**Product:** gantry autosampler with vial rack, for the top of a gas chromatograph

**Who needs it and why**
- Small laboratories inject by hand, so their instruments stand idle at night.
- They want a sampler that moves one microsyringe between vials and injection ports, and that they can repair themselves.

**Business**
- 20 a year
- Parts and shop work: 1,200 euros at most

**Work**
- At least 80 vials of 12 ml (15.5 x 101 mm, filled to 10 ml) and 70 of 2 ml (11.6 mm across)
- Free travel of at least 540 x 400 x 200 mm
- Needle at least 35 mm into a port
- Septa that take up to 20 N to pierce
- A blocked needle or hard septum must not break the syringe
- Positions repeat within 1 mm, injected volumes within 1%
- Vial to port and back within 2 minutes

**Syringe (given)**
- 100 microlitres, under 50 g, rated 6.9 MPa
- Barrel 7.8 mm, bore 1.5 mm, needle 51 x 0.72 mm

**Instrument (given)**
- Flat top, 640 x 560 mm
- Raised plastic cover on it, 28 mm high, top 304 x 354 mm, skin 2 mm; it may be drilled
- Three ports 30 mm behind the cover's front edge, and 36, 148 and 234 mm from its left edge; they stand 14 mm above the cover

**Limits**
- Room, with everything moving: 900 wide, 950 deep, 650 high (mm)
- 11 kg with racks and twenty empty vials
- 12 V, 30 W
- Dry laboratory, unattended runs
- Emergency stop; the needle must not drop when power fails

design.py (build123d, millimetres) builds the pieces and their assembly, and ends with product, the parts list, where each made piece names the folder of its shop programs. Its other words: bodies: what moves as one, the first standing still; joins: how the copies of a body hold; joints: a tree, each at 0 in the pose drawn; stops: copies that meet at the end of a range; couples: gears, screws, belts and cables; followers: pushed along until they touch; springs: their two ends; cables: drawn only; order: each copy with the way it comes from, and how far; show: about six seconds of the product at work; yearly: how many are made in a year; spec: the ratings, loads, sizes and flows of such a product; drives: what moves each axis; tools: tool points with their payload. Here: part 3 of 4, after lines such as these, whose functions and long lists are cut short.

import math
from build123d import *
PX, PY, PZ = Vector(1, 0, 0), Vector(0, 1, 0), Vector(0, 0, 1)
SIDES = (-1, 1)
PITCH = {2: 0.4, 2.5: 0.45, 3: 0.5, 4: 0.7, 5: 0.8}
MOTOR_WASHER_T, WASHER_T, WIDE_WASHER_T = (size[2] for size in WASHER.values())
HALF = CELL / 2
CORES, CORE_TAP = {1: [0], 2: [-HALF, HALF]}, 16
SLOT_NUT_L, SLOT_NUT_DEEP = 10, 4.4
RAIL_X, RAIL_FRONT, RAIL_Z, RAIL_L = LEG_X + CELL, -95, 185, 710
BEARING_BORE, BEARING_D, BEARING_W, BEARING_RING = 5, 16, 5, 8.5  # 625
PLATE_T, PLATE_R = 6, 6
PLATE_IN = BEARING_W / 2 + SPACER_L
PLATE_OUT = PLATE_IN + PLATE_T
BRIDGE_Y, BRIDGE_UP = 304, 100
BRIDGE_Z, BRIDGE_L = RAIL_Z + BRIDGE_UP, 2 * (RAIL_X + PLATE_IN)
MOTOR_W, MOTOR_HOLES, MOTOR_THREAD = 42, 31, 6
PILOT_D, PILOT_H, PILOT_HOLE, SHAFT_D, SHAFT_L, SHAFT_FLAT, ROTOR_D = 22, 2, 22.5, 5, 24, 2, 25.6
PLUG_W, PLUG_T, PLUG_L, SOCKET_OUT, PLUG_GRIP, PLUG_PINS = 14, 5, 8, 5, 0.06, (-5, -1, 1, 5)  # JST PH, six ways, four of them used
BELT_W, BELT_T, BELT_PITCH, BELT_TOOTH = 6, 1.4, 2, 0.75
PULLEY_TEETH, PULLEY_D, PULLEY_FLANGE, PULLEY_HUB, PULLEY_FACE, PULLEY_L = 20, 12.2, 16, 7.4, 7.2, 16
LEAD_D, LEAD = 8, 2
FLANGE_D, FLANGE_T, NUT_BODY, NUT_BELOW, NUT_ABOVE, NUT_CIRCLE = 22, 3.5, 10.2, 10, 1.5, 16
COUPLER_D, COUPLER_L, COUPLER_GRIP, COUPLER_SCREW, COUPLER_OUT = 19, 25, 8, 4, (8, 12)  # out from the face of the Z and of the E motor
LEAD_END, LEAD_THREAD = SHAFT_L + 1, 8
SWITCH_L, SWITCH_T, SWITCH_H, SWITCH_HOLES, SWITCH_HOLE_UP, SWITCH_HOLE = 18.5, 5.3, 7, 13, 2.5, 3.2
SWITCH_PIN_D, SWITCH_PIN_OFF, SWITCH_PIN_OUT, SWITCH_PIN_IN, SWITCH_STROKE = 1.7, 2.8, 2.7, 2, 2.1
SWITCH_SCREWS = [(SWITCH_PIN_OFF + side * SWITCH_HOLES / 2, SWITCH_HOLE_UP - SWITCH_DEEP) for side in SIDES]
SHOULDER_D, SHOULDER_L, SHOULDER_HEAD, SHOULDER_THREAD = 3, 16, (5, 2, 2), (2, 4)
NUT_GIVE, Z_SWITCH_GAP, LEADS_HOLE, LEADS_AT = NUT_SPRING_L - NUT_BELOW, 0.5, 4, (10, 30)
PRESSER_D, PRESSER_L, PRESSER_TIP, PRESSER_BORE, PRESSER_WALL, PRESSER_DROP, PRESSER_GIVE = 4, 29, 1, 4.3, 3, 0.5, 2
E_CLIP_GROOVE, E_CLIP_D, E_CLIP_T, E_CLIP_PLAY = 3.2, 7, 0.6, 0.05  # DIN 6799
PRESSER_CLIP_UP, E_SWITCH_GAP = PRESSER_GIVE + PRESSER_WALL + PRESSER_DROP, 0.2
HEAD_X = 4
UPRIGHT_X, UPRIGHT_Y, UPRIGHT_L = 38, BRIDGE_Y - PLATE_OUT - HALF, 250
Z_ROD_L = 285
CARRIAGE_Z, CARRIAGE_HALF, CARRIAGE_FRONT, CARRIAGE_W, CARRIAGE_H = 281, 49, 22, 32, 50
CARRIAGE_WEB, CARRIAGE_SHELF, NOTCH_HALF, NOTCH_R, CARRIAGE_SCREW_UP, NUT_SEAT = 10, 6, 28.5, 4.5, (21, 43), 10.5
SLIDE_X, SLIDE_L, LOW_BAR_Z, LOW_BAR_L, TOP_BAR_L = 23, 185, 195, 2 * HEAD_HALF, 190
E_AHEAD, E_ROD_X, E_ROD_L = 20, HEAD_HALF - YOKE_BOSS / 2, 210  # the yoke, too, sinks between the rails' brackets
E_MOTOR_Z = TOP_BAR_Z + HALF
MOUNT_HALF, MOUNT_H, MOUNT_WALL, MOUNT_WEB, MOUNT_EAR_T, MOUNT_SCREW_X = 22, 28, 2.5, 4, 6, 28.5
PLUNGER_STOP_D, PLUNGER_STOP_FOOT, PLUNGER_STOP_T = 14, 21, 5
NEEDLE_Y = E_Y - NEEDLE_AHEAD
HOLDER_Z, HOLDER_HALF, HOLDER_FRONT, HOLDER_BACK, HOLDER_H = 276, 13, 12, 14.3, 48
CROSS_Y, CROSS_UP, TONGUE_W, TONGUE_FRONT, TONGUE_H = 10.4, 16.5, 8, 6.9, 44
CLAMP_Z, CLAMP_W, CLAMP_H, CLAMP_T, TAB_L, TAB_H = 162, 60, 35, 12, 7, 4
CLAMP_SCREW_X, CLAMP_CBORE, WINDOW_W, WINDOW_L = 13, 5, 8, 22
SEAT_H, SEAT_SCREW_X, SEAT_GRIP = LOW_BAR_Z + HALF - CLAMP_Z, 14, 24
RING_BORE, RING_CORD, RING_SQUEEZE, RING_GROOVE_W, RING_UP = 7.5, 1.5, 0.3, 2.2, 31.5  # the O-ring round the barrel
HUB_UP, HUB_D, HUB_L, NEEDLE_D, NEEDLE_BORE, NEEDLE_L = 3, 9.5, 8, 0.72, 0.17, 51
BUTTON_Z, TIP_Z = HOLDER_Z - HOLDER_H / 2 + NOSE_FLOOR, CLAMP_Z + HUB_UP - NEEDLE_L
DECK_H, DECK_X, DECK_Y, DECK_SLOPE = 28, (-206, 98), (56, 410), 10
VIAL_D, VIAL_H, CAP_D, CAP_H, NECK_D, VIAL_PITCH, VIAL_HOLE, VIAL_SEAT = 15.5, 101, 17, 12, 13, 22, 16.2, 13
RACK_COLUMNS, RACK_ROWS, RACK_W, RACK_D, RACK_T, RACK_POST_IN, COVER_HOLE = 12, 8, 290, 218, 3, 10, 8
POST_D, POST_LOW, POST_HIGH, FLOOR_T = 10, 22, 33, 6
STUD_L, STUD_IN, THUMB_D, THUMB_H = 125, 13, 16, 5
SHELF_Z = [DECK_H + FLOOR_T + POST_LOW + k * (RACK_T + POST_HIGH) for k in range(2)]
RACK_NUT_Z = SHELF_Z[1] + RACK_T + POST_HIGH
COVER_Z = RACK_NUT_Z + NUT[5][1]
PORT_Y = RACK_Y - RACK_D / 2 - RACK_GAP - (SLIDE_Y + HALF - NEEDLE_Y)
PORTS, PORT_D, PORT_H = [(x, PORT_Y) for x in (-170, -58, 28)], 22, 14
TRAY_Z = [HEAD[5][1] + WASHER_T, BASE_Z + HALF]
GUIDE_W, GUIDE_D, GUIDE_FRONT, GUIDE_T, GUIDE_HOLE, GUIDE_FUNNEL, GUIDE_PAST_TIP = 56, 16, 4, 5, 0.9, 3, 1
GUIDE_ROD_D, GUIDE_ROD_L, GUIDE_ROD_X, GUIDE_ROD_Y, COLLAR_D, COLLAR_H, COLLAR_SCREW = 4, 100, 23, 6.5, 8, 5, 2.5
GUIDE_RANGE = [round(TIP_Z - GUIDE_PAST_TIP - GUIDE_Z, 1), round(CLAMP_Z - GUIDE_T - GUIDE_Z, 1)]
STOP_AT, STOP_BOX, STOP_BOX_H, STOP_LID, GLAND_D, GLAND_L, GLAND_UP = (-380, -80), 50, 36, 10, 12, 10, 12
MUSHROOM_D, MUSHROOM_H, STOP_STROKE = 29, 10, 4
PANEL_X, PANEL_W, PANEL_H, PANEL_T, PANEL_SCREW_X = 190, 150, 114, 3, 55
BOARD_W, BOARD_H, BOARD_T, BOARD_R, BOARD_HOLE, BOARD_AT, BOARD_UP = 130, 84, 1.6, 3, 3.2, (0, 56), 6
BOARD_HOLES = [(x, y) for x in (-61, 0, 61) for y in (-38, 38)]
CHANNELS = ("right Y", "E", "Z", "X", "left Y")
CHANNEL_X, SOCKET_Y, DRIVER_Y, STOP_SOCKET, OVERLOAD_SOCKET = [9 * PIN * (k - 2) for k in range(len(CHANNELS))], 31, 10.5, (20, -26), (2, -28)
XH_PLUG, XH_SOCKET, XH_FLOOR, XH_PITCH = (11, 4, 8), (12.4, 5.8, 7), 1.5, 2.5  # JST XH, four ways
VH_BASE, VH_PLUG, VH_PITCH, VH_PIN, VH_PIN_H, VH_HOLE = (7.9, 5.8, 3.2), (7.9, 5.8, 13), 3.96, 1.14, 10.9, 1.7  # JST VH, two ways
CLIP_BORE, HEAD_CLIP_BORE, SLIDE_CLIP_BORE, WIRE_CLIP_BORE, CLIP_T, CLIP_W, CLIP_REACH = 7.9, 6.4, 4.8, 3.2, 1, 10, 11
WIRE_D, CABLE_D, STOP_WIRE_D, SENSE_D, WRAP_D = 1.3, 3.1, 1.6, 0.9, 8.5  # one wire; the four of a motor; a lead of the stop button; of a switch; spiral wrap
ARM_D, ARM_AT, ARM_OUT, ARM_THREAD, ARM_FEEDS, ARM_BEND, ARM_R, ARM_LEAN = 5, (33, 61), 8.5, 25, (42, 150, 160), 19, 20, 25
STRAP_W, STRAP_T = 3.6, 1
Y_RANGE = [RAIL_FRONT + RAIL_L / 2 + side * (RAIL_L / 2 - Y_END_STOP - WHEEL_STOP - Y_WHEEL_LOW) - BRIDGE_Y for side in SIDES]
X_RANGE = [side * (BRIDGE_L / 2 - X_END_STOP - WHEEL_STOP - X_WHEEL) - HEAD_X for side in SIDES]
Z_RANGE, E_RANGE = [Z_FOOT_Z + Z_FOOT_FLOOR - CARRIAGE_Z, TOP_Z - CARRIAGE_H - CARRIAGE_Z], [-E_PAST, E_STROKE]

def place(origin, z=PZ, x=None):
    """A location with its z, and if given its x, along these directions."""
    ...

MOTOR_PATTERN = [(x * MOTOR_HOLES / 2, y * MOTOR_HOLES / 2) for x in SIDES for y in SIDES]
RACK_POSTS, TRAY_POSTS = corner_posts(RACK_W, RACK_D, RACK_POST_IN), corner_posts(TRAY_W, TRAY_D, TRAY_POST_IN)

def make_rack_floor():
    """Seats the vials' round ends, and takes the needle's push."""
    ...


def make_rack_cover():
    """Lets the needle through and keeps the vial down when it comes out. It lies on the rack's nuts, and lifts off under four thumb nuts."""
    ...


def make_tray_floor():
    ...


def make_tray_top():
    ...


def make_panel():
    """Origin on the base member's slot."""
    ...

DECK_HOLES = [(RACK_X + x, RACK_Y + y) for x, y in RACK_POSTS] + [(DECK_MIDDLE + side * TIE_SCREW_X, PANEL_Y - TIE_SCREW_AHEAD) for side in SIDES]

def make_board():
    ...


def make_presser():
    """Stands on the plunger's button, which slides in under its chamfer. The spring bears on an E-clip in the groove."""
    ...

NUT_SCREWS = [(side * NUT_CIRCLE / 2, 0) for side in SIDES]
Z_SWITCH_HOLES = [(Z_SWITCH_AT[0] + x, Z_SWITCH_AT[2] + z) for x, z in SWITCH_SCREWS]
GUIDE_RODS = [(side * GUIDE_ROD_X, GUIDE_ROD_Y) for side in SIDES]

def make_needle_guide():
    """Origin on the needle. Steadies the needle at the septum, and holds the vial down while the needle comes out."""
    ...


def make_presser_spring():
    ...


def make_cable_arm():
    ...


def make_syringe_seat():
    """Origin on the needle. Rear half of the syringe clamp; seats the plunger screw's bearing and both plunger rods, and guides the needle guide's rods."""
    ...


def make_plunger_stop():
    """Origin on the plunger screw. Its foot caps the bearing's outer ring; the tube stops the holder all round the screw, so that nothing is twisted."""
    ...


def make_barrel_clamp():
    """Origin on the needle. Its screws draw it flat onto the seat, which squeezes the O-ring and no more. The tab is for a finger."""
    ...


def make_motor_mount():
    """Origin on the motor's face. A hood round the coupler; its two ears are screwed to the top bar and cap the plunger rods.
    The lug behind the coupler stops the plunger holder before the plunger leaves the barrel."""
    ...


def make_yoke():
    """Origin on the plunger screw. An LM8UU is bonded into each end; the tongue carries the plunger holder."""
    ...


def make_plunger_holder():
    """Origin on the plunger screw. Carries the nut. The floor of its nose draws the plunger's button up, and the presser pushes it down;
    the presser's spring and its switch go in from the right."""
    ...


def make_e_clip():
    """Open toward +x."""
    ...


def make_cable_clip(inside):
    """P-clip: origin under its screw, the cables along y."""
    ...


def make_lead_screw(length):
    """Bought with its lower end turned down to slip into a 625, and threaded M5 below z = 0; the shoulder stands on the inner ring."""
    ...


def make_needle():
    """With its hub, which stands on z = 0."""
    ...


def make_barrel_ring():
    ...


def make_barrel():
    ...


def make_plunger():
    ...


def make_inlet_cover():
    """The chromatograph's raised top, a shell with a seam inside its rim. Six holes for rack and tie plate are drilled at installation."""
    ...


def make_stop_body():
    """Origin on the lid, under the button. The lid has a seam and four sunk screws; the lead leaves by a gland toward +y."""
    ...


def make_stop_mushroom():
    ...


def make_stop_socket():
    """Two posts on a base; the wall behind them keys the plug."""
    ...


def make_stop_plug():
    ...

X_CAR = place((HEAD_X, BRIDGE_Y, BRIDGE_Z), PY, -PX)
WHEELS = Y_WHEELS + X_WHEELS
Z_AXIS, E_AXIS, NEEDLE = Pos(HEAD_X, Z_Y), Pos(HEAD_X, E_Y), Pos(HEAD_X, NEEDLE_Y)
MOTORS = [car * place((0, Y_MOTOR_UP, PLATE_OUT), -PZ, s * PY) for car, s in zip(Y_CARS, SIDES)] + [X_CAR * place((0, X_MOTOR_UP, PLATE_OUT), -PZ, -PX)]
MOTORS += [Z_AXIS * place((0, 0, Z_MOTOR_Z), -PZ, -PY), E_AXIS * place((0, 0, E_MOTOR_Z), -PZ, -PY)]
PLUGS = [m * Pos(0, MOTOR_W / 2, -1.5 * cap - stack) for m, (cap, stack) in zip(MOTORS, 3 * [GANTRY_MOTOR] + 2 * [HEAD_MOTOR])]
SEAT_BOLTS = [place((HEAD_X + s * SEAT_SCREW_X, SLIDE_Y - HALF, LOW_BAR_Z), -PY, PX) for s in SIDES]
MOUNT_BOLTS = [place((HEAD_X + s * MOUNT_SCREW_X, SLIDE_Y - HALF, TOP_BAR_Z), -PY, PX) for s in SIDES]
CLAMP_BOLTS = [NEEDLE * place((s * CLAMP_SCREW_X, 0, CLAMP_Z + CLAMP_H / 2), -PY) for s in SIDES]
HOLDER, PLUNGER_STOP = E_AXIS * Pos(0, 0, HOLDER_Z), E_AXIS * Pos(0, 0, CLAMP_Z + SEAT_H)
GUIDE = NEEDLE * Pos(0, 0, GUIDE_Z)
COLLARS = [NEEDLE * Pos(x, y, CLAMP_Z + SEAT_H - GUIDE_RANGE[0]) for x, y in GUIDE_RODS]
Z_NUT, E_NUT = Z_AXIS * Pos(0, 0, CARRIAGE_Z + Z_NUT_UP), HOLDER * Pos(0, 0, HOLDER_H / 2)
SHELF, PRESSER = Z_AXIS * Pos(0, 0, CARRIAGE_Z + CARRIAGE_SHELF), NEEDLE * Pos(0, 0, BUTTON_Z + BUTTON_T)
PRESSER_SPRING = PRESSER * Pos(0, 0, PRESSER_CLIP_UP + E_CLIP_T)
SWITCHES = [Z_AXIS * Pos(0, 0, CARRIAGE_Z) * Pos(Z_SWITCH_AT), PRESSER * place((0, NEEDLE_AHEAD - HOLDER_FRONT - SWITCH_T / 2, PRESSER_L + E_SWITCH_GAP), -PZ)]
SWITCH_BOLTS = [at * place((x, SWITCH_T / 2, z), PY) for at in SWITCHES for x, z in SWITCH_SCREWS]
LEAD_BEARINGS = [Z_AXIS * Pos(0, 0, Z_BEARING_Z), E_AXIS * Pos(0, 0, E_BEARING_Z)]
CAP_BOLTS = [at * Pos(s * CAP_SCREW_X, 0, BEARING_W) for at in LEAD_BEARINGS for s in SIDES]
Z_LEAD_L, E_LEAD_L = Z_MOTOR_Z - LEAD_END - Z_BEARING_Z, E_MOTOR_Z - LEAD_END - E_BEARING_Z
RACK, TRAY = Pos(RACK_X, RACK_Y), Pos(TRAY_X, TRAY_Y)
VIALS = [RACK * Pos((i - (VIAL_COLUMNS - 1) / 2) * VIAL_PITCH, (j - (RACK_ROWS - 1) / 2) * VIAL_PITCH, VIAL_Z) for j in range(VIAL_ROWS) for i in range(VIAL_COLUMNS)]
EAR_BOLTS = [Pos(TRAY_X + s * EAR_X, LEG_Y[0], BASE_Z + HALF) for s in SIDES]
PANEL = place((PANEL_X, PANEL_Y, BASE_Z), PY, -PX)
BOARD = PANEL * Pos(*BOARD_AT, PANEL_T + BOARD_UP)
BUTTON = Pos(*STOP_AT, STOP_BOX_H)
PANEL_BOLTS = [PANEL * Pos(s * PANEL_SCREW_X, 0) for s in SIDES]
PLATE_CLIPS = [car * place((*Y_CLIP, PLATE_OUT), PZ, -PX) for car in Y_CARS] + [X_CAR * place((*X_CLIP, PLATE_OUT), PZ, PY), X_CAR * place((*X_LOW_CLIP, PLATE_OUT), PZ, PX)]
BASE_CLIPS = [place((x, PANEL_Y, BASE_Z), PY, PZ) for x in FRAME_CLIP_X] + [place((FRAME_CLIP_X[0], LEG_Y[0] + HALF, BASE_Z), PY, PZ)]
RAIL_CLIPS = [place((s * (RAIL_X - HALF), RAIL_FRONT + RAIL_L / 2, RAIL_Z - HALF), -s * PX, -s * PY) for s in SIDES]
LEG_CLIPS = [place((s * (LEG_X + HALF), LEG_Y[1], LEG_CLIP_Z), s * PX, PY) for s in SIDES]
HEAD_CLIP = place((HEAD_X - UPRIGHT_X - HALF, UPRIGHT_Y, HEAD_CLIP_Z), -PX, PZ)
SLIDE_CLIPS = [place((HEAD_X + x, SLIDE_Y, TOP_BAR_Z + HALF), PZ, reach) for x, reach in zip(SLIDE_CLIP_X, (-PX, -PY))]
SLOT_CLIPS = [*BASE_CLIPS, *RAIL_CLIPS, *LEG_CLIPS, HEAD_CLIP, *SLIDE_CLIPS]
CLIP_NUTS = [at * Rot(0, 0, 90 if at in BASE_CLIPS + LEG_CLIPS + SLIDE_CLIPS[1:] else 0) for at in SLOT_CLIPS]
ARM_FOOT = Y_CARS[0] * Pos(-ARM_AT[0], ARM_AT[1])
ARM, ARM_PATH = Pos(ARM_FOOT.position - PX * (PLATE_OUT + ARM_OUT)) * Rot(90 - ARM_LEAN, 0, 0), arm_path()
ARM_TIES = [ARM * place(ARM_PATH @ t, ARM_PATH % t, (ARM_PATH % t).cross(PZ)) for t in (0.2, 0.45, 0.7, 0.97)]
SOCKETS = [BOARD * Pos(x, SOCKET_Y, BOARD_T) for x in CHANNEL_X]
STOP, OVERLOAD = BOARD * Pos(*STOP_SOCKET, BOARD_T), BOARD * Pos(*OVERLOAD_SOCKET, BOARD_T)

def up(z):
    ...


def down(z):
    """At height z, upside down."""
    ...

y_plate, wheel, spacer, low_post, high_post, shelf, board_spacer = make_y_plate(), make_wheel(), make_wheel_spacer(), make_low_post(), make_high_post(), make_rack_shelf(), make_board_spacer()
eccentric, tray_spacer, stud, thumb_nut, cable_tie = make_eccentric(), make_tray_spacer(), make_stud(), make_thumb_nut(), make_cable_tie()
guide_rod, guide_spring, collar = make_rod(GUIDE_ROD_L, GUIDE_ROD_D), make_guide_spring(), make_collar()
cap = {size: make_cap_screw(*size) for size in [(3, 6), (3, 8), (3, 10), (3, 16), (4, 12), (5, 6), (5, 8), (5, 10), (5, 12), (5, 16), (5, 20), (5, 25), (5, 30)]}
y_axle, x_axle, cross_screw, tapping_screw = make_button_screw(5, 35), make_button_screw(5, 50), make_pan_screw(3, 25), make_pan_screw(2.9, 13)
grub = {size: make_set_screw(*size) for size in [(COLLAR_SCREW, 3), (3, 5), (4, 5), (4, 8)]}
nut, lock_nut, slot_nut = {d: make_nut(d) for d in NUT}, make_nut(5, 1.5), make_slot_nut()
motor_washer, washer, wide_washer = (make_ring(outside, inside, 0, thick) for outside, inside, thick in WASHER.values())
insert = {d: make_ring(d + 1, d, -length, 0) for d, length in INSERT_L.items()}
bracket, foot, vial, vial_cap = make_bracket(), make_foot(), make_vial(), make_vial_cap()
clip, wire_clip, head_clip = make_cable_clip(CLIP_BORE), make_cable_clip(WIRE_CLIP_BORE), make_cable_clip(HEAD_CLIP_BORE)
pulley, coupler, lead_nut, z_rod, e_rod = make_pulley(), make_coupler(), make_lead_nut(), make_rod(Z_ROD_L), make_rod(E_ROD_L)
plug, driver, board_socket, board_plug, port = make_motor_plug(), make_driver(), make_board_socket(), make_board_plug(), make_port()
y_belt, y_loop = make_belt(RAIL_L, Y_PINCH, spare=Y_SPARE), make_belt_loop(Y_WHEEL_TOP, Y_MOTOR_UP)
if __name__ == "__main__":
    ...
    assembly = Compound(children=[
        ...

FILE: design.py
        E_AXIS * up(E_MOTOR_Z) * make_motor_mount(),  # Motor mount-1
        *[at * slot_nut for at in MOUNT_BOLTS],  # Mount nut
        *[at * up(MOUNT_EAR_T) * washer for at in MOUNT_BOLTS],  # Mount washer
        *[at * up(MOUNT_EAR_T + WASHER_T) * cap[5, 12] for at in MOUNT_BOLTS],  # Mount screw
        NEEDLE * up(CLAMP_Z) * make_syringe_seat(),  # Syringe seat-1
        *[at * slot_nut for at in SEAT_BOLTS],  # Seat nut
        *[at * up(SEAT_GRIP) * washer for at in SEAT_BOLTS],  # Seat washer
        *[at * up(SEAT_GRIP + WASHER_T) * cap[5, 30] for at in SEAT_BOLTS],  # Seat screw
        NEEDLE * up(CLAMP_Z) * make_barrel_clamp(),  # Barrel clamp-1
        *[at * insert[4] for at in CLAMP_BOLTS],  # Clamp insert
        PLUNGER_STOP * make_plunger_stop(),  # Plunger stop-1
        *[at * up(PLUNGER_STOP_T) * motor_washer for at in CAP_BOLTS[2:]],  # Plunger stop washer
        *[at * up(PLUNGER_STOP_T + MOTOR_WASHER_T) * cap[3, 10] for at in CAP_BOLTS[2:]],  # Plunger stop screw
        *[at * up(CLAMP_T - CLAMP_CBORE) * cap[4, 12] for at in CLAMP_BOLTS],  # Clamp screw
        LEAD_BEARINGS[1] * make_lead_screw(E_LEAD_L),  # E lead screw-1
        E_NUT * Rot(0, 0, 45) * lead_nut,  # E lead nut-1
        *[E_NUT * Pos(x, y, FLANGE_T) * tapping_screw for x, y in NUT_SCREWS],  # E nut screw
        HOLDER * make_yoke(),  # Yoke-1
        HOLDER * make_plunger_holder(),  # Plunger holder-1
        *[HOLDER * place((HOLDER_HALF, CROSS_Y, s * CROSS_UP), PX) * insert[3] for s in SIDES],  # Holder insert
        *[HOLDER * place((-HOLDER_HALF, CROSS_Y, s * CROSS_UP), -PX) * cross_screw for s in SIDES],  # Holder screw
        PRESSER * make_presser(),  # Presser-1
        PRESSER * up(PRESSER_CLIP_UP) * Rot(0, 0, 180) * make_e_clip(),  # Presser clip-1
        PRESSER_SPRING * make_presser_spring(),  # Presser spring-1
        SWITCH_BOLTS[3] * tapping_screw,  # E switch screw-1
        NEEDLE * up(CLAMP_Z + HUB_UP) * make_needle(),  # Syringe needle-1
        NEEDLE * up(CLAMP_Z + HUB_UP + HUB_L) * make_barrel(),  # Syringe barrel-1
        NEEDLE * up(BUTTON_Z) * make_plunger(),  # Syringe plunger-1
        NEEDLE * up(CLAMP_Z + RING_UP) * make_barrel_ring(),  # Barrel ring-1
        GUIDE * make_needle_guide(),  # Needle guide-1
        *[GUIDE * Pos(x, y) * guide_rod for x, y in GUIDE_RODS],  # Guide rod
        *[GUIDE * Pos(x, y, GUIDE_T) * guide_spring for x, y in GUIDE_RODS],  # Guide spring
        *[at * collar for at in COLLARS],  # Guide collar
        *[at * place((0, -GUIDE_ROD_D / 2 - 3, COLLAR_H / 2), -PY) * grub[COLLAR_SCREW, 3] for at in COLLARS],  # Collar set screw

        Pos() * make_inlet_cover(),  # Inlet cover-1
        *[Pos(x, y, DECK_H) * port for x, y in PORTS],  # Injection port
        RACK * up(DECK_H) * make_rack_floor(),  # Rack floor-1
        RACK * up(SHELF_Z[0]) * shelf,  # Lower rack shelf-1
        RACK * up(SHELF_Z[1]) * shelf,  # Upper rack shelf-1
        RACK * up(COVER_Z) * make_rack_cover(),  # Rack cover-1
        *[RACK * Pos(x, y, DECK_H + FLOOR_T) * low_post for x, y in RACK_POSTS],  # Low post
        *[RACK * Pos(x, y, z + RACK_T) * high_post for z in SHELF_Z for x, y in RACK_POSTS],  # High post
        *[RACK * Pos(x, y, DECK_H - STUD_IN + STUD_L) * stud for x, y in RACK_POSTS],  # Rack stud
        *[RACK * Pos(x, y, RACK_NUT_Z) * nut[5] for x, y in RACK_POSTS],  # Rack nut
        *[RACK * Pos(x, y, COVER_Z + RACK_T) * thumb_nut for x, y in RACK_POSTS],  # Thumb nut
        *[at * vial for at in VIALS],  # Vial
        *[at * up(VIAL_H) * vial_cap for at in VIALS],  # Vial cap
        TRAY * up(TRAY_Z[0]) * make_tray_floor(),  # Tray floor-1
        TRAY * up(TRAY_Z[1]) * make_tray_top(),  # Tray top-1
        *[TRAY * Pos(x, y, TRAY_Z[0] + FLOOR_T) * tray_spacer for x, y in TRAY_POSTS],  # Tray spacer
        *[TRAY * Pos(x, y, z) * washer for z in (TRAY_Z[0] - WASHER_T, TRAY_Z[1] + RACK_T) for x, y in TRAY_POSTS],  # Tray washer
        *[TRAY * Pos(x, y) * down(TRAY_Z[0] - WASHER_T) * cap[5, 30] for x, y in TRAY_POSTS],  # Tray bolt
        *[TRAY * Pos(x, y, TRAY_Z[1] + RACK_T + WASHER_T) * nut[5] for x, y in TRAY_POSTS],  # Tray nut
        *[at * slot_nut for at in EAR_BOLTS],  # Ear nut
        *[at * up(RACK_T) * wide_washer for at in EAR_BOLTS],  # Ear washer
        *[at * up(RACK_T + WIDE_WASHER_T) * cap[5, 8] for at in EAR_BOLTS],  # Ear screw

        PANEL * make_panel(),  # Panel-1
        *[at * slot_nut for at in PANEL_BOLTS],  # Panel nut
        *[at * up(PANEL_T) * wide_washer for at in PANEL_BOLTS],  # Panel washer
        *[at * up(PANEL_T + WIDE_WASHER_T) * cap[5, 8] for at in PANEL_BOLTS],  # Panel screw
        BOARD * make_board(),  # Control board-1
        *[BOARD * Pos(x, y, -BOARD_UP) * board_spacer for x, y in BOARD_HOLES],  # Board spacer
        *[BOARD * Pos(x, y, BOARD_T) * cap[3, 16] for x, y in BOARD_HOLES],  # Board screw
        *[BOARD * Pos(x, y) * down(-BOARD_UP - PANEL_T) * nut[3] for x, y in BOARD_HOLES],  # Board nut
        *[BOARD * Pos(x, DRIVER_Y, BOARD_T) * driver for x in CHANNEL_X],  # Stepper driver
        *[at * board_socket for at in SOCKETS],  # Motor socket
        OVERLOAD * board_socket,  # Overload socket-1
        *[at * up(XH_FLOOR) * board_plug for at in SOCKETS + [OVERLOAD]],  # Board plug
        STOP * make_stop_socket(),  # Stop socket-1
        STOP * up(VH_BASE[2]) * make_stop_plug(),  # Stop plug-1
        BUTTON * make_stop_body(),  # Stop switch-1
        BUTTON * make_stop_mushroom(),  # Stop mushroom-1

        *[at * clip for at in (PLATE_CLIPS[0], *PLATE_CLIPS[2:], BASE_CLIPS[0], BASE_CLIPS[2], RAIL_CLIPS[0], LEG_CLIPS[0])],  # Cable clip
        *[at * wire_clip for at in (PLATE_CLIPS[1], BASE_CLIPS[1], BASE_CLIPS[3], RAIL_CLIPS[1], LEG_CLIPS[1], SLIDE_CLIPS[1])],  # Wire clip
        SLIDE_CLIPS[0] * make_cable_clip(SLIDE_CLIP_BORE),  # Slide clip-1
        HEAD_CLIP * head_clip,  # Head clip-1
        *[at * up(CLIP_T) * cap[5, 12] for at in PLATE_CLIPS],  # Plate clip screw
        *[at * down(-PLATE_T) * nut[5] for at in PLATE_CLIPS],  # Plate clip nut
        *[at * up(CLIP_T) * cap[5, 6] for at in SLOT_CLIPS],  # Frame clip screw
        *[at * slot_nut for at in CLIP_NUTS],  # Frame clip nut
        ARM * make_cable_arm(),  # Cable arm-1
        *[ARM_FOOT * at * wide_washer for at in (down(PLATE_IN), up(PLATE_OUT))],  # Arm washer
        *[ARM_FOOT * at * up(WIDE_WASHER_T) * nut[5] for at in (down(PLATE_IN), up(PLATE_OUT))],  # Arm nut
        *[at * cable_tie for at in ARM_TIES],  # Cable tie
    ])


# ---------------------------------------------------------------- the product


def some(name, *numbers):
    return [f"{name}-{n}" for n in numbers]


def run(name, first, last):
    return some(name, *range(first, last + 1))


def point(at, x=0, y=0, z=0):
    return [round(v, 2) for v in (at * Pos(x, y, z)).position]


def way(at, x=0, y=0, z=0):
    return [round(v, 3) + 0 for v in (at * Pos(x, y, z)).position - at.position]


def made(folder, material, finish):
    return {"folder": folder, "material": material, "finish": finish}


def tapped(d, start, end, male=False):
    return {"male": male, "d": d, "pitch": PITCH[d], "from": list(start), "to": list(end)}


PROFILE, SILVER, BLACK_STEEL, ORANGE, BLACK_PRINT = "aluminium 6063-T6", "aluminium", "blackened steel", "#f0481a plastic", "#1c1c1e plastic"
STEPPER = "NEMA 17 stepper motor 42 x 40, 0.4 N m, 0.9 A, 12 V, 1.8 degrees"
HEAD_STEPPER = "NEMA 17 stepper motor 42 x 34, 0.3 N m, 0.9 A, 12 V, 1.8 degrees"
MOTOR_THREADS = [tapped(3, (x, y, 0), (x, y, -MOTOR_THREAD)) for x, y in MOTOR_PATTERN]
SYRINGE = "gas-tight microsyringe 100 ul, needle 22s, 51 x 0.72"
Y_BELT, X_BELT = "GT2 timing belt 6 x 795, open", "GT2 timing belt 6 x 800, open"
Z_LEAD, E_LEAD = (f"T8 x 2 lead screw {length + LEAD_THREAD:g} long, one end turned to {BEARING_BORE} f7 and M5, with flanged nut" for length in (Z_LEAD_L, E_LEAD_L))
STOP_BUTTON = f"emergency stop button in a box {STOP_BOX} x {STOP_BOX} x {STOP_BOX_H} with gland and non-slip base, mushroom {MUSHROOM_D}, latching, twist to release, 1 NC, 5 A"
LEAD_THREADS = [tapped(5, (0, 0, 1), (0, 0, -LEAD_THREAD), male=True)]
SWITCH = f"sealed long-stroke snap switch {SWITCH_L} x {SWITCH_T} x {SWITCH_H}, pin plunger, 0.75 N, 1 NC, gold contacts, 30 V 0.1 A, with leads"
INSTRUMENT = "top of the gas chromatograph, with its injection ports"
VIAL = "screw-cap septum vial 12 ml, 15.5 x 101"

pieces = {
    **{name: made(name.lower().replace(" ", "_"), PROFILE, SILVER) for name in ("Base member", "Leg", "Rail", "Top bar", "Bottom bar")},
    **{name: {**made(name.lower().replace(" ", "_"), PROFILE, SILVER), "threads": [tapped(5, (0, y, z), (0, y, z + s * CORE_TAP)) for y in cores for z, s in ((0, 1), (length, -1))]}
       for name, length, cores in (("Bridge", BRIDGE_L, (-HALF, HALF)), ("Z upright", UPRIGHT_L, (0,)), ("Slide upright", SLIDE_L, (0,)))},
    **{name: made(name.lower().replace(" ", "_"), "aluminium 5052-H32", SILVER) for name in ("Y plate", "X front plate", "X rear plate")},
    "Rack cover": made("rack_cover", "acrylic", "#55565a plastic"),
    **{name: made(name.lower().replace(" ", "_"), "acrylic", "#cfd0d2 plastic") for name in ("Tray floor", "Tray top")},
    "Rack floor": made("rack_floor", "acrylic", "black plastic"),
    "Lower rack shelf": made("rack_shelf", "acrylic", "black plastic"),
    "Upper rack shelf": made("rack_shelf", "acrylic", "clear"),
    "Panel": made("panel", "acrylic", "black plastic"),
    "Control board": made("board", "FR4", "green plastic"),
    "Wheel": made("wheel", "acetal (POM)", "white plastic"),
    "Board spacer": made("board_spacer", "acetal (POM)", "white plastic"),
    **{name: made(name.lower().replace(" ", "_"), "aluminium 6061-T6", SILVER)
       for name in ("Wheel spacer", "Eccentric", "Tray spacer", "Low post", "High post", "Z top plate", "Needle guide", "End stop")},
    "Z carriage": {**made("z_carriage", "aluminium 6061-T6", SILVER),
                   "threads": [*[tapped(SHOULDER_THREAD[0], (x, y, 0), (x, y, CARRIAGE_SHELF)) for x, y in NUT_SCREWS],
                               *[tapped(3, (x, -CARRIAGE_FRONT, z), (x, CARRIAGE_WEB - CARRIAGE_FRONT, z)) for x, z in Z_SWITCH_HOLES]]},
    "Presser": made("presser", "brass C360", "brass"),
    **{name: made(name.lower().replace(" ", "_"), "aluminium 5052-H32", SILVER) for name in ("Tie plate", "Backing frame", "Bearing cap")},
    **{name: made(name.lower().replace(" ", "_"), "stainless steel 304", "stainless steel") for name in ("Guide spring", "Nut spring", "Presser spring")},
    "Cable arm": {**made("cable_arm", "mild steel S235", "black paint"), "threads": [tapped(ARM_D, (0, 0, 0), (ARM_THREAD, 0, 0), male=True)]},
    **{name: made(name.lower().replace(" ", "_"), "PETG", BLACK_PRINT) for name in ("Z foot", "Motor mount")},
    **{name: made(name.lower().replace(" ", "_"), "PETG", "#a9abaf plastic") for name in ("Syringe seat", "Plunger stop")},
    **{name: made(name.lower().replace(" ", "_"), "PETG", ORANGE) for name in ("Barrel clamp", "Plunger holder")},
    "Yoke": made("yoke", "resin", "clear"),

    **{name: {"bought": f"ISO4762 {size}"} for name, size in {
        "Bracket screw": "M5x10", "Mount screw": "M5x12", "Head screw": "M5x12", "Carriage screw": "M5x16", "Plate clip screw": "M5x12", "Frame clip screw": "M5x6",
        "Panel screw": "M5x8", "Tie screw": "M5x8", "Ear screw": "M5x8", "Deck screw": "M5x12", "Z top screw": "M5x20", "Seat screw": "M5x30",
        "Tray bolt": "M5x30", "Z foot screw": "M5x25", "Bar screw": "M5x25", "End stop screw": "M5x10",
        "Motor screw": "M3x10", "Plunger stop screw": "M3x10", "Cap screw": "M3x6", "Z motor screw": "M3x8", "Board screw": "M3x16"}.items()},
    **{name: {"bought": size, "finish": BLACK_STEEL} for name, size in {
        "Bridge screw": "ISO4762 M5x20", "Belt screw": "ISO4762 M5x8", "Clamp screw": "ISO4762 M4x12", "Y wheel bolt": "ISO7380 M5x35", "X wheel bolt": "ISO7380 M5x50", "Wheel nut": "ISO7040 M5",
        "Bearing nut": "ISO7040 M5", "Z switch screw": "ISO7380 M3x10", "Presser clip": f"DIN6799 {E_CLIP_GROOVE}",
        "Pulley set screw": "ISO4026 M3x5", "Coupler set screw": "ISO4026 M4x5", "Rod set screw": "ISO4026 M4x8", "Collar set screw": "ISO4026 M2.5x3"}.items()},
    **{name: {"bought": size} for name, size in {
        **{f"{name} washer": "ISO7089 M5" for name in ("Head", "Z foot", "Carriage", "Mount", "Seat", "Tray")}, "Motor washer": "ISO7089 M3", "Plunger stop washer": "ISO7089 M3",
        **{f"{name} nut": "ISO4032 M5" for name in ("Rack", "Tray", "Plate clip", "Arm")}, "Backing nut": "CLINCH M5", "Board nut": "ISO4032 M3", "Rack stud": f"ROD M5x{STUD_L}",
        "Clamp insert": "INSERT M4x6", "Cap insert": "INSERT M3x4", "Holder insert": "INSERT M3x4", "E nut screw": "TAPPING 2.9x13", "E switch screw": "TAPPING 2.9x13", "Foot": "FOOT 18x3",
        "Barrel ring": f"ORING {RING_BORE}x{RING_CORD}", "Bearing outer ring": "BEARING 625", "Bearing inner ring": "BEARING 625"}.items()},
    **{f"{name} washer": {"bought": "wide washer M5, 15 x 1.2, ISO 7093", "material": "steel", "finish": "zinc steel", "grams": 1.5} for name in ("Wheel", "Bridge", "Ear", "Panel", "Arm")},
    "Thumb nut": {"bought": f"flat knurled thumb nut M5, {THUMB_D} x {THUMB_H}", "material": "stainless steel", "finish": "stainless steel", "grams": 6, "threads": [tapped(5, (0, 0, 0), (0, 0, THUMB_H))]},
    "Z nut screw": {"bought": f"shoulder screw {SHOULDER_D} x {SHOULDER_L}, M{SHOULDER_THREAD[0]} x {SHOULDER_THREAD[1]}", "material": "stainless steel", "finish": "stainless steel", "grams": 1.2,
                    "threads": [tapped(SHOULDER_THREAD[0], (0, 0, 0), (0, 0, -SHOULDER_THREAD[1]), male=True)]},
    "Holder screw": {"bought": "ISO7045 M3x25", "finish": "brass"},
    **{f"{name} nut": {"bought": "T-slot nut M5, slot 6" + ("" if name == "Belt" else ", with spring ball"), "material": "steel", "finish": "zinc steel", "grams": 2,
                       "threads": [tapped(5, (0, 0, -0.6), (0, 0, -SLOT_NUT_DEEP))]}
       for name in ("Bracket", "Belt", "End stop", "Head", "Carriage", "Mount", "Seat", "Panel", "Frame clip", "Tie", "Ear")},
    "Corner bracket": {"bought": "die-cast corner bracket 20 x 28, with slot tabs", "material": "aluminium", "finish": "#9a9b9d paint", "grams": 13},
    "Cable clip": {"bought": f"nylon P-clip {CLIP_BORE} mm", "material": "PA6", "finish": "white plastic", "grams": 1},
    "Wire clip": {"bought": f"nylon P-clip {WIRE_CLIP_BORE} mm", "material": "PA6", "finish": "white plastic", "grams": 0.5},
    "Slide clip": {"bought": f"nylon P-clip {SLIDE_CLIP_BORE} mm", "material": "PA6", "finish": "white plastic", "grams": 0.6},
    "Head clip": {"bought": f"nylon P-clip {HEAD_CLIP_BORE} mm", "material": "PA6", "finish": "#4fc0ae plastic", "grams": 0.8},
    "Cable tie": {"bought": f"nylon cable tie {STRAP_W} x 100", "material": "PA6", "finish": "black plastic", "grams": 0.3},
    "Stop switch": {"bought": STOP_BUTTON, "material": "ABS", "finish": "#e2b814 plastic", "grams": 55},
    "Stop mushroom": {"bought": STOP_BUTTON, "material": "PA6", "finish": "#c8201c plastic", "grams": 6},
    "Overload switch": {"bought": SWITCH, "material": "PBT-GF30", "finish": "black plastic", "grams": 1},
    "Overload switch pin": {"bought": SWITCH, "material": "acetal (POM)", "finish": "white plastic", "grams": 0.02},
    "Motor front cap": {"bought": STEPPER, "material": "aluminium", "finish": SILVER, "grams": 35, "threads": MOTOR_THREADS},
    "Motor rear cap": {"bought": STEPPER, "material": "aluminium", "finish": SILVER, "grams": 35},
    "Motor stator": {"bought": STEPPER, "material": "steel", "finish": "black paint", "grams": 145},
    "Motor rotor": {"bought": STEPPER, "material": "steel", "finish": "steel", "grams": 65},
    "Head motor front cap": {"bought": HEAD_STEPPER, "material": "aluminium", "finish": SILVER, "grams": 22, "threads": MOTOR_THREADS},
    "Head motor rear cap": {"bought": HEAD_STEPPER, "material": "aluminium", "finish": "black paint", "grams": 22},
    "Head motor stator": {"bought": HEAD_STEPPER, "material": "steel", "finish": "black paint", "grams": 126},
    "Head motor rotor": {"bought": HEAD_STEPPER, "material": "steel", "finish": "steel", "grams": 60},
    "Motor plug": {"bought": "JST PHR-6 plug, keyed, 2 A", "material": "PA6", "finish": "white plastic", "grams": 0.5},
    "Board plug": {"bought": "JST XHP-4 plug, keyed, 3 A", "material": "PA6", "finish": "white plastic", "grams": 0.4},
    **{f"{name} socket": {"bought": "JST B4B-XH-A socket, 3 A", "material": "PA6", "finish": "white plastic", "grams": 0.5} for name in ("Motor", "Overload")},
    "Stop socket": {"bought": "JST B2P-VH header, 10 A", "material": "PA6", "finish": "white plastic", "grams": 0.5},
    "Stop plug": {"bought": "JST VHR-2N plug, keyed, 10 A", "material": "PA6", "finish": "white plastic", "grams": 0.6},
    "Stepper driver": {"bought": "TMC2209 stepper driver module with heat sink and stall output, 28 V 2 A", "material": "FR4", "finish": "#b0282c plastic", "grams": 4},
    "Pulley": {"bought": "GT2 pulley, 20 teeth, bore 5", "material": "aluminium", "finish": SILVER, "grams": 6,
               "threads": [tapped(3, w * SHAFT_D / 2 + PZ * PULLEY_HUB / 2, w * PULLEY_FLANGE / 2 + PZ * PULLEY_HUB / 2) for w in (PX, PY)]},
    "Y belt": {"bought": Y_BELT, "material": "rubber", "finish": "black rubber", "grams": 6},
    "Y belt loop": {"bought": Y_BELT, "material": "rubber", "finish": "black rubber", "grams": 1},
    "X belt": {"bought": X_BELT, "material": "rubber", "finish": "black rubber", "grams": 6},
    "X belt loop": {"bought": X_BELT, "material": "rubber", "finish": "black rubber", "grams": 1},
    "Coupler": {"bought": "slit shaft coupler 5 to 8, 19 x 25", "material": "aluminium", "finish": SILVER, "grams": 14,
                "threads": [tapped(4, (r, 0, z), (COUPLER_D / 2, 0, z)) for r, z in ((SHAFT_D / 2, COUPLER_SCREW), (LEAD_D / 2, COUPLER_L - COUPLER_SCREW))]},
    "Z lead screw": {"bought": Z_LEAD, "material": "stainless steel", "finish": "#55565a steel", "grams": 84, "threads": LEAD_THREADS},
    "Z lead nut": {"bought": Z_LEAD, "material": "brass", "finish": "brass", "grams": 12},
    "E lead screw": {"bought": E_LEAD, "material": "stainless steel", "finish": "#55565a steel", "grams": 59, "threads": LEAD_THREADS},
    "E lead nut": {"bought": E_LEAD, "material": "brass", "finish": "brass", "grams": 12},
    "Z rod": {"bought": f"hardened ground shaft 8 h6 x {Z_ROD_L}", "material": "hardened shaft steel", "finish": "chrome", "grams": 112},
    "E rod": {"bought": f"hardened ground shaft 8 h6 x {E_ROD_L}", "material": "hardened shaft steel", "finish": "chrome", "grams": 87},
    "Ball bushing": {"bought": "linear ball bushing LM8UU", "material": "steel", "finish": "steel", "grams": 13},
    "Guide rod": {"bought": f"ground stainless shaft {GUIDE_ROD_D} h6 x {GUIDE_ROD_L}", "material": "stainless steel", "finish": "stainless steel", "grams": 10},
    "Guide collar": {"bought": f"shaft collar {GUIDE_ROD_D} x {COLLAR_D} x {COLLAR_H}, DIN 705", "material": "steel", "finish": "zinc steel", "grams": 1.4,
                     "threads": [tapped(COLLAR_SCREW, (0, -GUIDE_ROD_D / 2, COLLAR_H / 2), (0, -COLLAR_D / 2, COLLAR_H / 2))]},
    "Syringe needle": {"bought": SYRINGE, "material": "stainless steel", "finish": "stainless steel", "grams": 4},
    "Syringe barrel": {"bought": SYRINGE, "material": "glass", "finish": "clear", "grams": 9},
    "Syringe plunger": {"bought": SYRINGE, "material": "stainless steel", "finish": "stainless steel", "grams": 2},
    "Vial": {"bought": VIAL, "material": "glass", "finish": "clear", "grams": 11, "prop": True},
    "Vial cap": {"bought": VIAL, "material": "PP", "finish": "#1d86c0 plastic", "grams": 1.5, "prop": True},
    "Inlet cover": {"bought": INSTRUMENT, "material": "ABS", "finish": "#b9b7b3 plastic", "grams": 300},
    "Injection port": {"bought": INSTRUMENT, "material": "stainless steel", "finish": BLACK_STEEL, "grams": 40},
}

MOTOR_NAMES = ["left Y", "right Y", "X", "Z", "E"]
MOTOR_ON = ["bridge", "bridge", "X carriage", "X carriage", "Z slide"]
PLATE_CLIP_NAMES = ["Cable clip-1", "Wire clip-1", "Cable clip-2", "Cable clip-3"]
BELTS = [("Y", 1), ("Y", 2), ("X", 1)]
WHEEL_ON = 8 * ["bridge"] + 4 * ["X carriage"]


def motor(n):
    """Front cap, stator, rear cap and rotor of the n-th motor."""
    return [f"Motor {part}-{n}" if n <= 3 else f"Head motor {part}-{n - 3}" for part in ("front cap", "stator", "rear cap", "rotor")]


def motor_case(n):
    return motor(n)[:3]


def axles(first, last):
    return [c for name in ("Bearing inner ring", "Wheel spacer", "Wheel nut") for c in run(name, first, last)]


bodies = {
    "frame": ["Base member-1"],
    "bridge": ["Bridge-1", *some("Y plate", 1, 2), *run("Bridge washer", 1, 4), *run("Bridge screw", 1, 4), *axles(1, 8), *run("Y wheel bolt", 1, 8), *run("Wheel washer", 1, 4), *run("Eccentric", 1, 4),
               *motor_case(1), *motor_case(2), *some("Motor plug", 1, 2), *run("Motor washer", 1, 8), *run("Motor screw", 1, 8), *some("Y belt loop", 1, 2),
               "X belt-1", *some("Belt nut", 5, 6), *some("Belt screw", 5, 6), *some("End stop", 5, 6), *some("End stop nut", 5, 6), *some("End stop screw", 5, 6),
               *PLATE_CLIP_NAMES[:2], *some("Plate clip screw", 1, 2), *some("Plate clip nut", 1, 2),
               "Cable arm-1", *some("Arm washer", 1, 2), *some("Arm nut", 1, 2), *run("Cable tie", 1, len(ARM_TIES))],
    "X carriage": ["X front plate-1", "X rear plate-1", *axles(9, 12), *run("Wheel spacer", 13, 16), *run("X wheel bolt", 1, 4), *run("Wheel washer", 5, 8), *run("Eccentric", 5, 8),
                   *motor_case(3), *motor_case(4), *some("Motor plug", 3, 4), *run("Motor washer", 9, 12), *run("Motor screw", 9, 12), *run("Z motor screw", 1, 4), "X belt loop-1",
                   *PLATE_CLIP_NAMES[2:], *some("Plate clip screw", 3, 4), *some("Plate clip nut", 3, 4), "Head clip-1", "Frame clip screw-9", "Frame clip nut-9", *some("Z upright", 1, 2),
                   *run("Head nut", 1, 4), *run("Head washer", 1, 4), *run("Head screw", 1, 4), "Z foot-1", *some("Z foot washer", 1, 2), *some("Z foot screw", 1, 2),
                   "Z top plate-1", *some("Z top screw", 1, 2), *some("Z rod", 1, 2), *some("Rod set screw", 1, 2), "Bearing outer ring-13",
                   "Bearing cap-1", *some("Cap insert", 1, 2), *some("Cap screw", 1, 2)],
    "Z slide": ["Z carriage-1", *some("Z nut screw", 1, 2), "Nut spring-1", "Overload switch-1", *some("Z switch screw", 1, 2), *run("Carriage washer", 1, 4),
                *run("Ball bushing", 1, 4), *run("Carriage nut", 1, 4), *run("Carriage screw", 1, 4), *some("Slide upright", 1, 2),
                "Bottom bar-1", "Top bar-1", *run("Bar screw", 1, 4), "Slide clip-1", "Wire clip-6", *some("Frame clip screw", 10, 11), *some("Frame clip nut", 10, 11),
                *some("E rod", 1, 2), "Motor mount-1", *some("Mount nut", 1, 2), *some("Mount screw", 1, 2), *motor_case(5), "Motor plug-5", *run("Motor screw", 13, 16), "Syringe seat-1",
                *some("Mount washer", 1, 2), *run("Motor washer", 13, 16), *some("Seat washer", 1, 2), "Plunger stop-1", *some("Cap insert", 3, 4), *some("Plunger stop washer", 1, 2), *some("Plunger stop screw", 1, 2),
                *some("Seat nut", 1, 2), *some("Seat screw", 1, 2), "Bearing outer ring-14", "Barrel clamp-1", *some("Clamp insert", 1, 2), *some("Clamp screw", 1, 2),
                "Syringe needle-1", "Syringe barrel-1", "Barrel ring-1", *some("Guide spring", 1, 2)],
    "plunger carriage": ["Yoke-1", *some("Ball bushing", 5, 6), "Plunger holder-1", *some("Holder insert", 1, 2), *some("Holder screw", 1, 2), "E lead nut-1", *some("E nut screw", 1, 2),
                         "Presser spring-1", "Overload switch-2", "E switch screw-1"],
    "Z nut": ["Z lead nut-1"],
    "plunger": ["Syringe plunger-1"],
    "presser": ["Presser-1", "Presser clip-1"],
    **{f"{name} switch pin": [f"Overload switch pin-{n}"] for n, name in enumerate("ZE", 1)},
    "needle guide": ["Needle guide-1", *some("Guide rod", 1, 2), *some("Guide collar", 1, 2), *some("Collar set screw", 1, 2)],
    "stop mushroom": ["Stop mushroom-1"],
    **{f"{MOTOR_NAMES[k]} rotor": [f"Motor rotor-{k + 1}", f"Pulley-{k + 1}", *some("Pulley set screw", 2 * k + 1, 2 * k + 2)] for k in range(3)},
    **{f"{name} rotor": [f"Head motor rotor-{k + 1}", f"Coupler-{k + 1}", *some("Coupler set screw", 2 * k + 1, 2 * k + 2), f"{name} lead screw-1", f"Bearing inner ring-{k + 13}", f"Bearing nut-{k + 1}"]
       for k, name in enumerate("ZE")},
    **{f"wheel {n}": [f"Wheel-{n}", f"Bearing outer ring-{n}"] for n in range(1, 13)},
}

TIP = [HEAD_X, NEEDLE_Y, TIP_Z]
# The head travels with the needle lifted, and goes right down over a port
LIFTED, OVER_PORT = {"Z": 60}, {"X": PORTS[1][0] - HEAD_X, "Y": PORT_Y - NEEDLE_Y}
joints = [
    {"name": "Y", "type": "slide", "on": "frame", "moves": "bridge", "at": [0, BRIDGE_Y, RAIL_Z], "axis": [0, 1, 0], "range": Y_RANGE, "after": LIFTED},
    {"name": "X", "type": "slide", "on": "bridge", "moves": "X carriage", "at": point(X_CAR), "axis": [1, 0, 0], "range": X_RANGE, "after": LIFTED},
    {"name": "Z", "type": "slide", "on": "X carriage", "moves": "Z slide", "at": point(Z_NUT), "axis": [0, 0, 1], "range": Z_RANGE, "after": OVER_PORT},
    {"name": "E", "type": "slide", "on": "Z slide", "moves": "plunger carriage", "at": point(HOLDER), "axis": [0, 0, 1], "range": E_RANGE},
    {"name": "guide", "type": "slide", "on": "Z slide", "moves": "needle guide", "at": point(GUIDE), "axis": [0, 0, 1], "range": GUIDE_RANGE},
    {"name": "Z nut", "type": "slide", "on": "Z slide", "moves": "Z nut", "at": point(Z_NUT), "axis": [0, 0, 1], "range": [-NUT_GIVE, 0]},
    {"name": "plunger", "type": "slide", "on": "plunger carriage", "moves": "plunger", "at": point(PRESSER), "axis": [0, 0, 1], "range": [0, PRESSER_GIVE]},
    {"name": "presser", "type": "slide", "on": "plunger carriage", "moves": "presser", "at": point(PRESSER), "axis": [0, 0, 1], "range": [-PRESSER_DROP, PRESSER_GIVE]},
    *[{"name": f"{name} switch", "type": "slide", "on": on, "moves": f"{name} switch pin", "at": point(at), "axis": way(at, z=-1), "range": [0, SWITCH_STROKE]}
      for name, on, at in zip("ZE", ("Z slide", "plunger carriage"), SWITCHES)],
    {"name": "stop", "type": "slide", "on": "frame", "moves": "stop mushroom", "at": point(BUTTON), "axis": [0, 0, -1], "range": [0, STOP_STROKE], "holds_by": ["Stop mushroom-1", "Stop switch-1"]},
    *[{"name": f"{name} rotor", "type": "hinge", "on": on, "moves": f"{name} rotor", "at": point(at), "axis": way(at, z=1)} for name, on, at in zip(MOTOR_NAMES, MOTOR_ON, MOTORS)],
    *[{"name": f"wheel {k + 1}", "type": "hinge", "on": on, "moves": f"wheel {k + 1}", "at": point(at), "axis": way(at, z=1)} for k, (on, at) in enumerate(zip(WHEEL_ON, WHEELS))],
]

stops = [{"joint": joint, "at": at, "between": pair} for joint, ends, pairs in (
    ("Y", Y_RANGE, (["Wheel-4", "End stop-2"], ["Wheel-3", "End stop-1"])), ("X", X_RANGE, (["Wheel-12", "End stop-6"], ["Wheel-11", "End stop-5"])),
    ("Z", Z_RANGE, (["Z carriage-1", "Z foot-1"], ["Z carriage-1", "Z top plate-1"])), ("E", E_RANGE, (["Plunger holder-1", "Plunger stop-1"], ["Plunger holder-1", "Motor mount-1"])),
    ("Z nut", (-NUT_GIVE, 0), (["Z lead nut-1", "Z carriage-1"], ["Z lead nut-1", "Z nut screw-1"])), ("plunger", (0, PRESSER_GIVE), 2 * [["Syringe plunger-1", "Plunger holder-1"]]),
    ("guide", GUIDE_RANGE, (["Guide collar-1", "Syringe seat-1"], ["Needle guide-1", "Syringe seat-1"]))) for at, pair in zip(ends, pairs)]

# Each screw lifts its nut by 2 mm a turn. Each open belt lies still, and its pulley walks along its teeth as on a rack, 40 mm a turn
couples = [
    *[{"follows": f"{MOTOR_NAMES[k]} rotor", "drive": axis, "ratio": sense * 360 / (PULLEY_TEETH * BELT_PITCH), "between": [f"Pulley-{k + 1}", f"{axis} belt loop-{n}"]}
      for k, ((axis, n), sense) in enumerate(zip(BELTS, (1, -1, 1)))],
    *[{"follows": f"{name} rotor", "drive": name, "ratio": 360 / LEAD, "between": [f"{name} lead screw-1", f"{name} lead nut-1"], "unit": True} for name in "ZE"],
    *[{"follows": f"wheel {k + 1}", "drive": "Y" if k < 8 else "X", "between": [f"Wheel-{k + 1}", ("Rail-1", "Rail-2", "Bridge-1")[k // 4]], "friction": True} for k in range(12)],
]

# The set screws of pulleys, couplers and rods, and the Z nut's shoulder screws, go in with thread locker
joins = [
    *[[f"Foot-{n}", f"Base member-{(n + 1) // 2}", "glue"] for n in range(1, 5)],
    *[[f"Bearing outer ring-{n}", f"Wheel-{n}", "press"] for n in range(1, 13)],
    ["Bearing outer ring-13", "Z foot-1", "press"], ["Bearing outer ring-14", "Syringe seat-1", "press"],
    *[[c, "Backing frame-1", "press"] for c in run("Backing nut", 1, len(DECK_HOLES))],
    *[[c, "Needle guide-1", "press"] for c in some("Guide rod", 1, 2)],
    *[[c, "Z carriage-1", "glue"] for c in run("Ball bushing", 1, 4)], *[[c, "Yoke-1", "glue"] for c in some("Ball bushing", 5, 6)],
    # The knurled inserts are melted in
    *[[c, "Syringe seat-1", "press"] for c in some("Clamp insert", 1, 2) + some("Cap insert", 3, 4)], *[[c, "Z foot-1", "press"] for c in some("Cap insert", 1, 2)],
    *[[c, "Plunger holder-1", "press"] for c in some("Holder insert", 1, 2)],
    *[[c, "Cable arm-1", "tie"] for c in run("Cable tie", 1, len(ARM_TIES))],
    # The plugs hold by their contacts and friction locks, and pull out by hand
    *[[f"Motor plug-{n}", motor_case(n)[2], "press"] for n in range(1, 6)],
    *[[f"Board plug-{n}", f"Motor socket-{n}", "press"] for n in range(1, 6)], ["Board plug-6", "Overload socket-1", "press"], ["Stop plug-1", "Stop socket-1", "press"],
    # Only a driver's two socket strips are soldered; the module plugs into them
    *[[c, "Control board-1", "solder"] for c in (*run("Stepper driver", 1, 5), *run("Motor socket", 1, 5), "Overload socket-1", "Stop socket-1")],
    *[[c, "Rack floor-1", "rests"] for c in run("Vial", 1, len(VIALS))],
]


def bundle(route, k, d=CABLE_D):
    """The way of the k-th of four strands of diameter d that lie side by side along a route of (body, point, direction); half a k more lies between two."""
    last, out = Vector(route[0][2]).normalized(), []
    across = last.cross(Vector(1, 1, 1)).normalized()
    for body, at, heading in route:
        heading = Vector(heading).normalized()
        across, last = across - (last + heading) * across.dot(heading) / (1 + last.dot(heading)), heading
        out.append((body, Vector(at) + across.rotate(Axis((0, 0, 0), heading), 90 * k) * 0.75 * d, heading))
    return out


def through(body, clip, heading, inside=CLIP_BORE):
    middle = Vector(point(clip, CLIP_REACH, 0, inside / 2 + CLIP_T))
    return [(body, middle + heading * side * CLIP_W * 0.6, heading) for side in SIDES]


def cable(finish, route, d):
    return {"d": d, "finish": finish, "through": [[body, [round(v, 1) for v in Vector(at)], [round(v, 2) + 0 for v in Vector(heading).normalized()]] for body, at, heading in route]}

def motor_leads(name, route, side, ways=(0, 1, 2, 3)):
    """Four wires from the motor's plug along the route; they arrive behind the board from the given side and go into these ways of the channel's plug."""
    m, k = MOTOR_NAMES.index(name), CHANNELS.index(name)
    plug = SOCKETS[k] * up(XH_FLOOR + XH_PLUG[2])
    route = route + [("frame", plug.position + Vector(side * 32, 30 + (5 * (4 - k) if k else 0), -22), (-side, 0, 0.8))]
    return [cable(finish, [(MOTOR_ON[m], point(PLUGS[m], pin, PLUG_L), way(MOTORS[m], y=1)), *bundle(route, n, WIRE_D), ("frame", point(plug, (ways[n] - 1.5) * XH_PITCH), -PY)], WIRE_D)
            for n, (pin, finish) in enumerate(zip(PLUG_PINS, WIRE_COLOURS))]


def y_loop(k, inside):
    """From a Y carriage's clip, a loop hangs outside the instrument to the middle of the rail: the slack for the whole Y travel.
    From there the wires are fixed, along the rail and down the rear leg."""
    s = SIDES[k]
    hang, rise = through("bridge", PLATE_CLIPS[k], -PZ, inside), through("frame", RAIL_CLIPS[k], PZ, inside)
    (x0, y0, _), (x1, y1, _) = hang[1][1], rise[0][1]
    return [*hang, ("bridge", (x0, y0 + 14, 85), (0, 0.25, -1)), ("frame", ((x0 + x1) / 2, (y0 + y1) / 2, 6), (x1 - x0, y1 - y0 - 30, 0)), ("frame", (x1, y1 - 16, 50), PZ), *rise,
            ("frame", (x1, y1 + 20, 197), PY), ("frame", (x1, 380, 180), (0, 1, -0.2)), ("frame", (x1, 460, 160), (0, 1, -0.3)), ("frame", (s * 315, 508, 138), (0, 1, -0.4)), *through("frame", LEG_CLIPS[k], -PZ, inside),
            ("frame", (s * 315, 535, 50), -PZ), *through("frame", BASE_CLIPS[k], -s * PX, inside)]


def down_y_plate(k):
    """Round the rear of the upper wheel's nut to the clip."""
    s = SIDES[k]
    return [("bridge", (s * 344, BRIDGE_Y + 50, 218), -PZ), ("bridge", (s * 344, BRIDGE_Y + 24, 188), (0, -1, -0.4))]


LEFT_LOOP, RIGHT_LOOP = down_y_plate(0) + y_loop(0, CLIP_BORE), down_y_plate(1) + y_loop(1, WIRE_CLIP_BORE)
# Down the X rear plate; then a loop hangs behind the head to the tip of the cable arm, the slack for the whole X travel; then down the arm
HEAD_LOOP = [*through("X carriage", PLATE_CLIPS[2], -PX), ("X carriage", point(X_CAR, 86, 62, 28), -PZ), ("X carriage", point(X_CAR, 45, 4, 26), (1, 0, -0.5)),
             *through("X carriage", PLATE_CLIPS[3], -PZ), ("X carriage", point(X_CAR, 0, -97, 62), (0.3, 1, 0)), ("bridge", point(X_CAR, -12, -30, 100), (0, 0.2, 1)),
             ("bridge", point(X_CAR, -12, 76, 108), PZ), ("bridge", point(X_CAR, 10, 100, 106), (-1, -0.1, -0.1)),
             *[("bridge", point(at, y=(ARM_D + CLIP_BORE) / 2), way(at, z=-1)) for at in reversed(ARM_TIES)], ("bridge", (-328, BRIDGE_Y + 50, 244), (-1, 0.1, -0.4))]
BEHIND_FRAME = [("frame", (-200, 545, 10), PX), ("frame", (40, 545, 10), PX), *through("frame", BASE_CLIPS[2], PX)]
OVER_PLATES = [*through("X carriage", HEAD_CLIP, PY, HEAD_CLIP_BORE), ("X carriage", point(X_CAR, 44, 109, 22), (0.1, 1, -0.6))]
# The loop between the slide's clip and the upright's is the slack for the whole Z travel
Z_LOOP = [*through("Z slide", SLIDE_CLIPS[0], PY, SLIDE_CLIP_BORE), ("Z slide", point(Z_AXIS, -64, -14, 385), -PZ),
          ("X carriage", point(Z_AXIS, -62, -4, 330), (0.3, 1, 0)), ("X carriage", point(Z_AXIS, -56, 2, 374), PZ)]
FROM_HEAD = [
    ("X", [("X carriage", point(X_CAR, 22, 116, 44), (-1, -0.5, -0.4))]),
    ("Z", [("X carriage", point(Z_AXIS, -54, -8, 452), (-0.2, -0.2, -1)), *bundle(OVER_PLATES, 0, CABLE_D * 0.7)]),
    ("E", [("Z slide", point(E_AXIS, -56, 2, 428), (-0.6, 0.3, -1)), *Z_LOOP, *bundle(OVER_PLATES, 2, CABLE_D * 0.7)]),
]
TRUNK = HEAD_LOOP + LEFT_LOOP + BEHIND_FRAME
# The Z switch's leads pass through the carriage's web and rise between the slide's uprights; the E switch's hang in a bow, the slack for the plunger's stroke.
# All four run behind the E motor, and on between the motors' wires
FROM_SWITCHES = [
    [("Z slide", point(SHELF, 15, -7, 11), PZ), *[("Z slide", point(SHELF, LEADS_AT[0], y, LEADS_AT[1] - CARRIAGE_SHELF), -PY) for y in (CARRIAGE_WEB - CARRIAGE_FRONT, -CARRIAGE_FRONT)],
     ("Z slide", point(E_AXIS, 10, 31, 325), PZ), ("Z slide", point(E_AXIS, 11, 27, 366), (0, -0.5, 1)), ("Z slide", point(E_AXIS, 11.5, 20, 372), (0.3, -1, 0)),
     ("Z slide", point(E_AXIS, 20, 16, 374), PX), ("Z slide", point(E_AXIS, 62, 16, 380), (1, 0, 0.5))],
    [("plunger carriage", point(HOLDER, 30, -17, 21), (1, 0, 0.5)), ("Z slide", point(E_AXIS, 68, -22, 352), (0.4, 0.3, 1))],
]
OVER_SLIDE = [("Z slide", point(E_AXIS, 76, 16, 402), PZ), *through("Z slide", SLIDE_CLIPS[1], -PX, WIRE_CLIP_BORE),
              *[("Z slide", point(E_AXIS, x, y, E_MOTOR_Z + 2), -PX) for x, y in ((24, 23.5), (-24, 23.5), (-54, 16))]]
# The stop's leads pass the front base member's end, lie on the instrument, left of the inlet cover, and pass under the rear base member
STOP_WAY = [("frame", (-368, -18, 1.5), (1, 1, 0)), ("frame", (-326, 14, 8), (1, 0.6, 0.4)), ("frame", (-300, 24, 22), (1, 0, 0.2)), *through("frame", BASE_CLIPS[3], PX, WIRE_CLIP_BORE),
            ("frame", (-232, 60, 1.5), PY), ("frame", (-232, 490, 1.5), PY), ("frame", (-232, 535, 1.5), PY), ("frame", (-195, 553, 3), PX), ("frame", (110, 560, 3), PX)]
WIRE_COLOURS = ("#17171a rubber", "#1f5a38 rubber", "#8a2030 rubber", "#23306a rubber")


def switch_lead(n):
    """The n-th way of the overload plug: two leads of the Z switch, then two of the E switch."""
    at, plug = SWITCHES[n // 2], OVERLOAD * up(XH_FLOOR + XH_PLUG[2])
    start = (("Z slide", "plunger carriage")[n // 2], point(at, SWITCH_PIN_OFF + SWITCH_L / 2, SIDES[n % 2], SWITCH_SCREWS[1][1]), way(at, x=1))
    route = [*bundle(FROM_SWITCHES[n // 2], 2 * n, SENSE_D * 0.7), *bundle(OVER_SLIDE, n, SENSE_D), *bundle(Z_LOOP, n + 0.5, 2.5 * SENSE_D),
             *bundle(bundle(OVER_PLATES, 1, CABLE_D * 0.8), n, SENSE_D), *bundle(TRUNK, n + 0.5, CABLE_D + WIRE_D), *bundle([("frame", plug.position + Vector(-40, 24, -8), (1, 0, 0.2))], n, SENSE_D)]
    return cable("#8a8c90 rubber", [start, *route, ("frame", point(plug, (n - 1.5) * XH_PITCH), -PY)], SENSE_D)
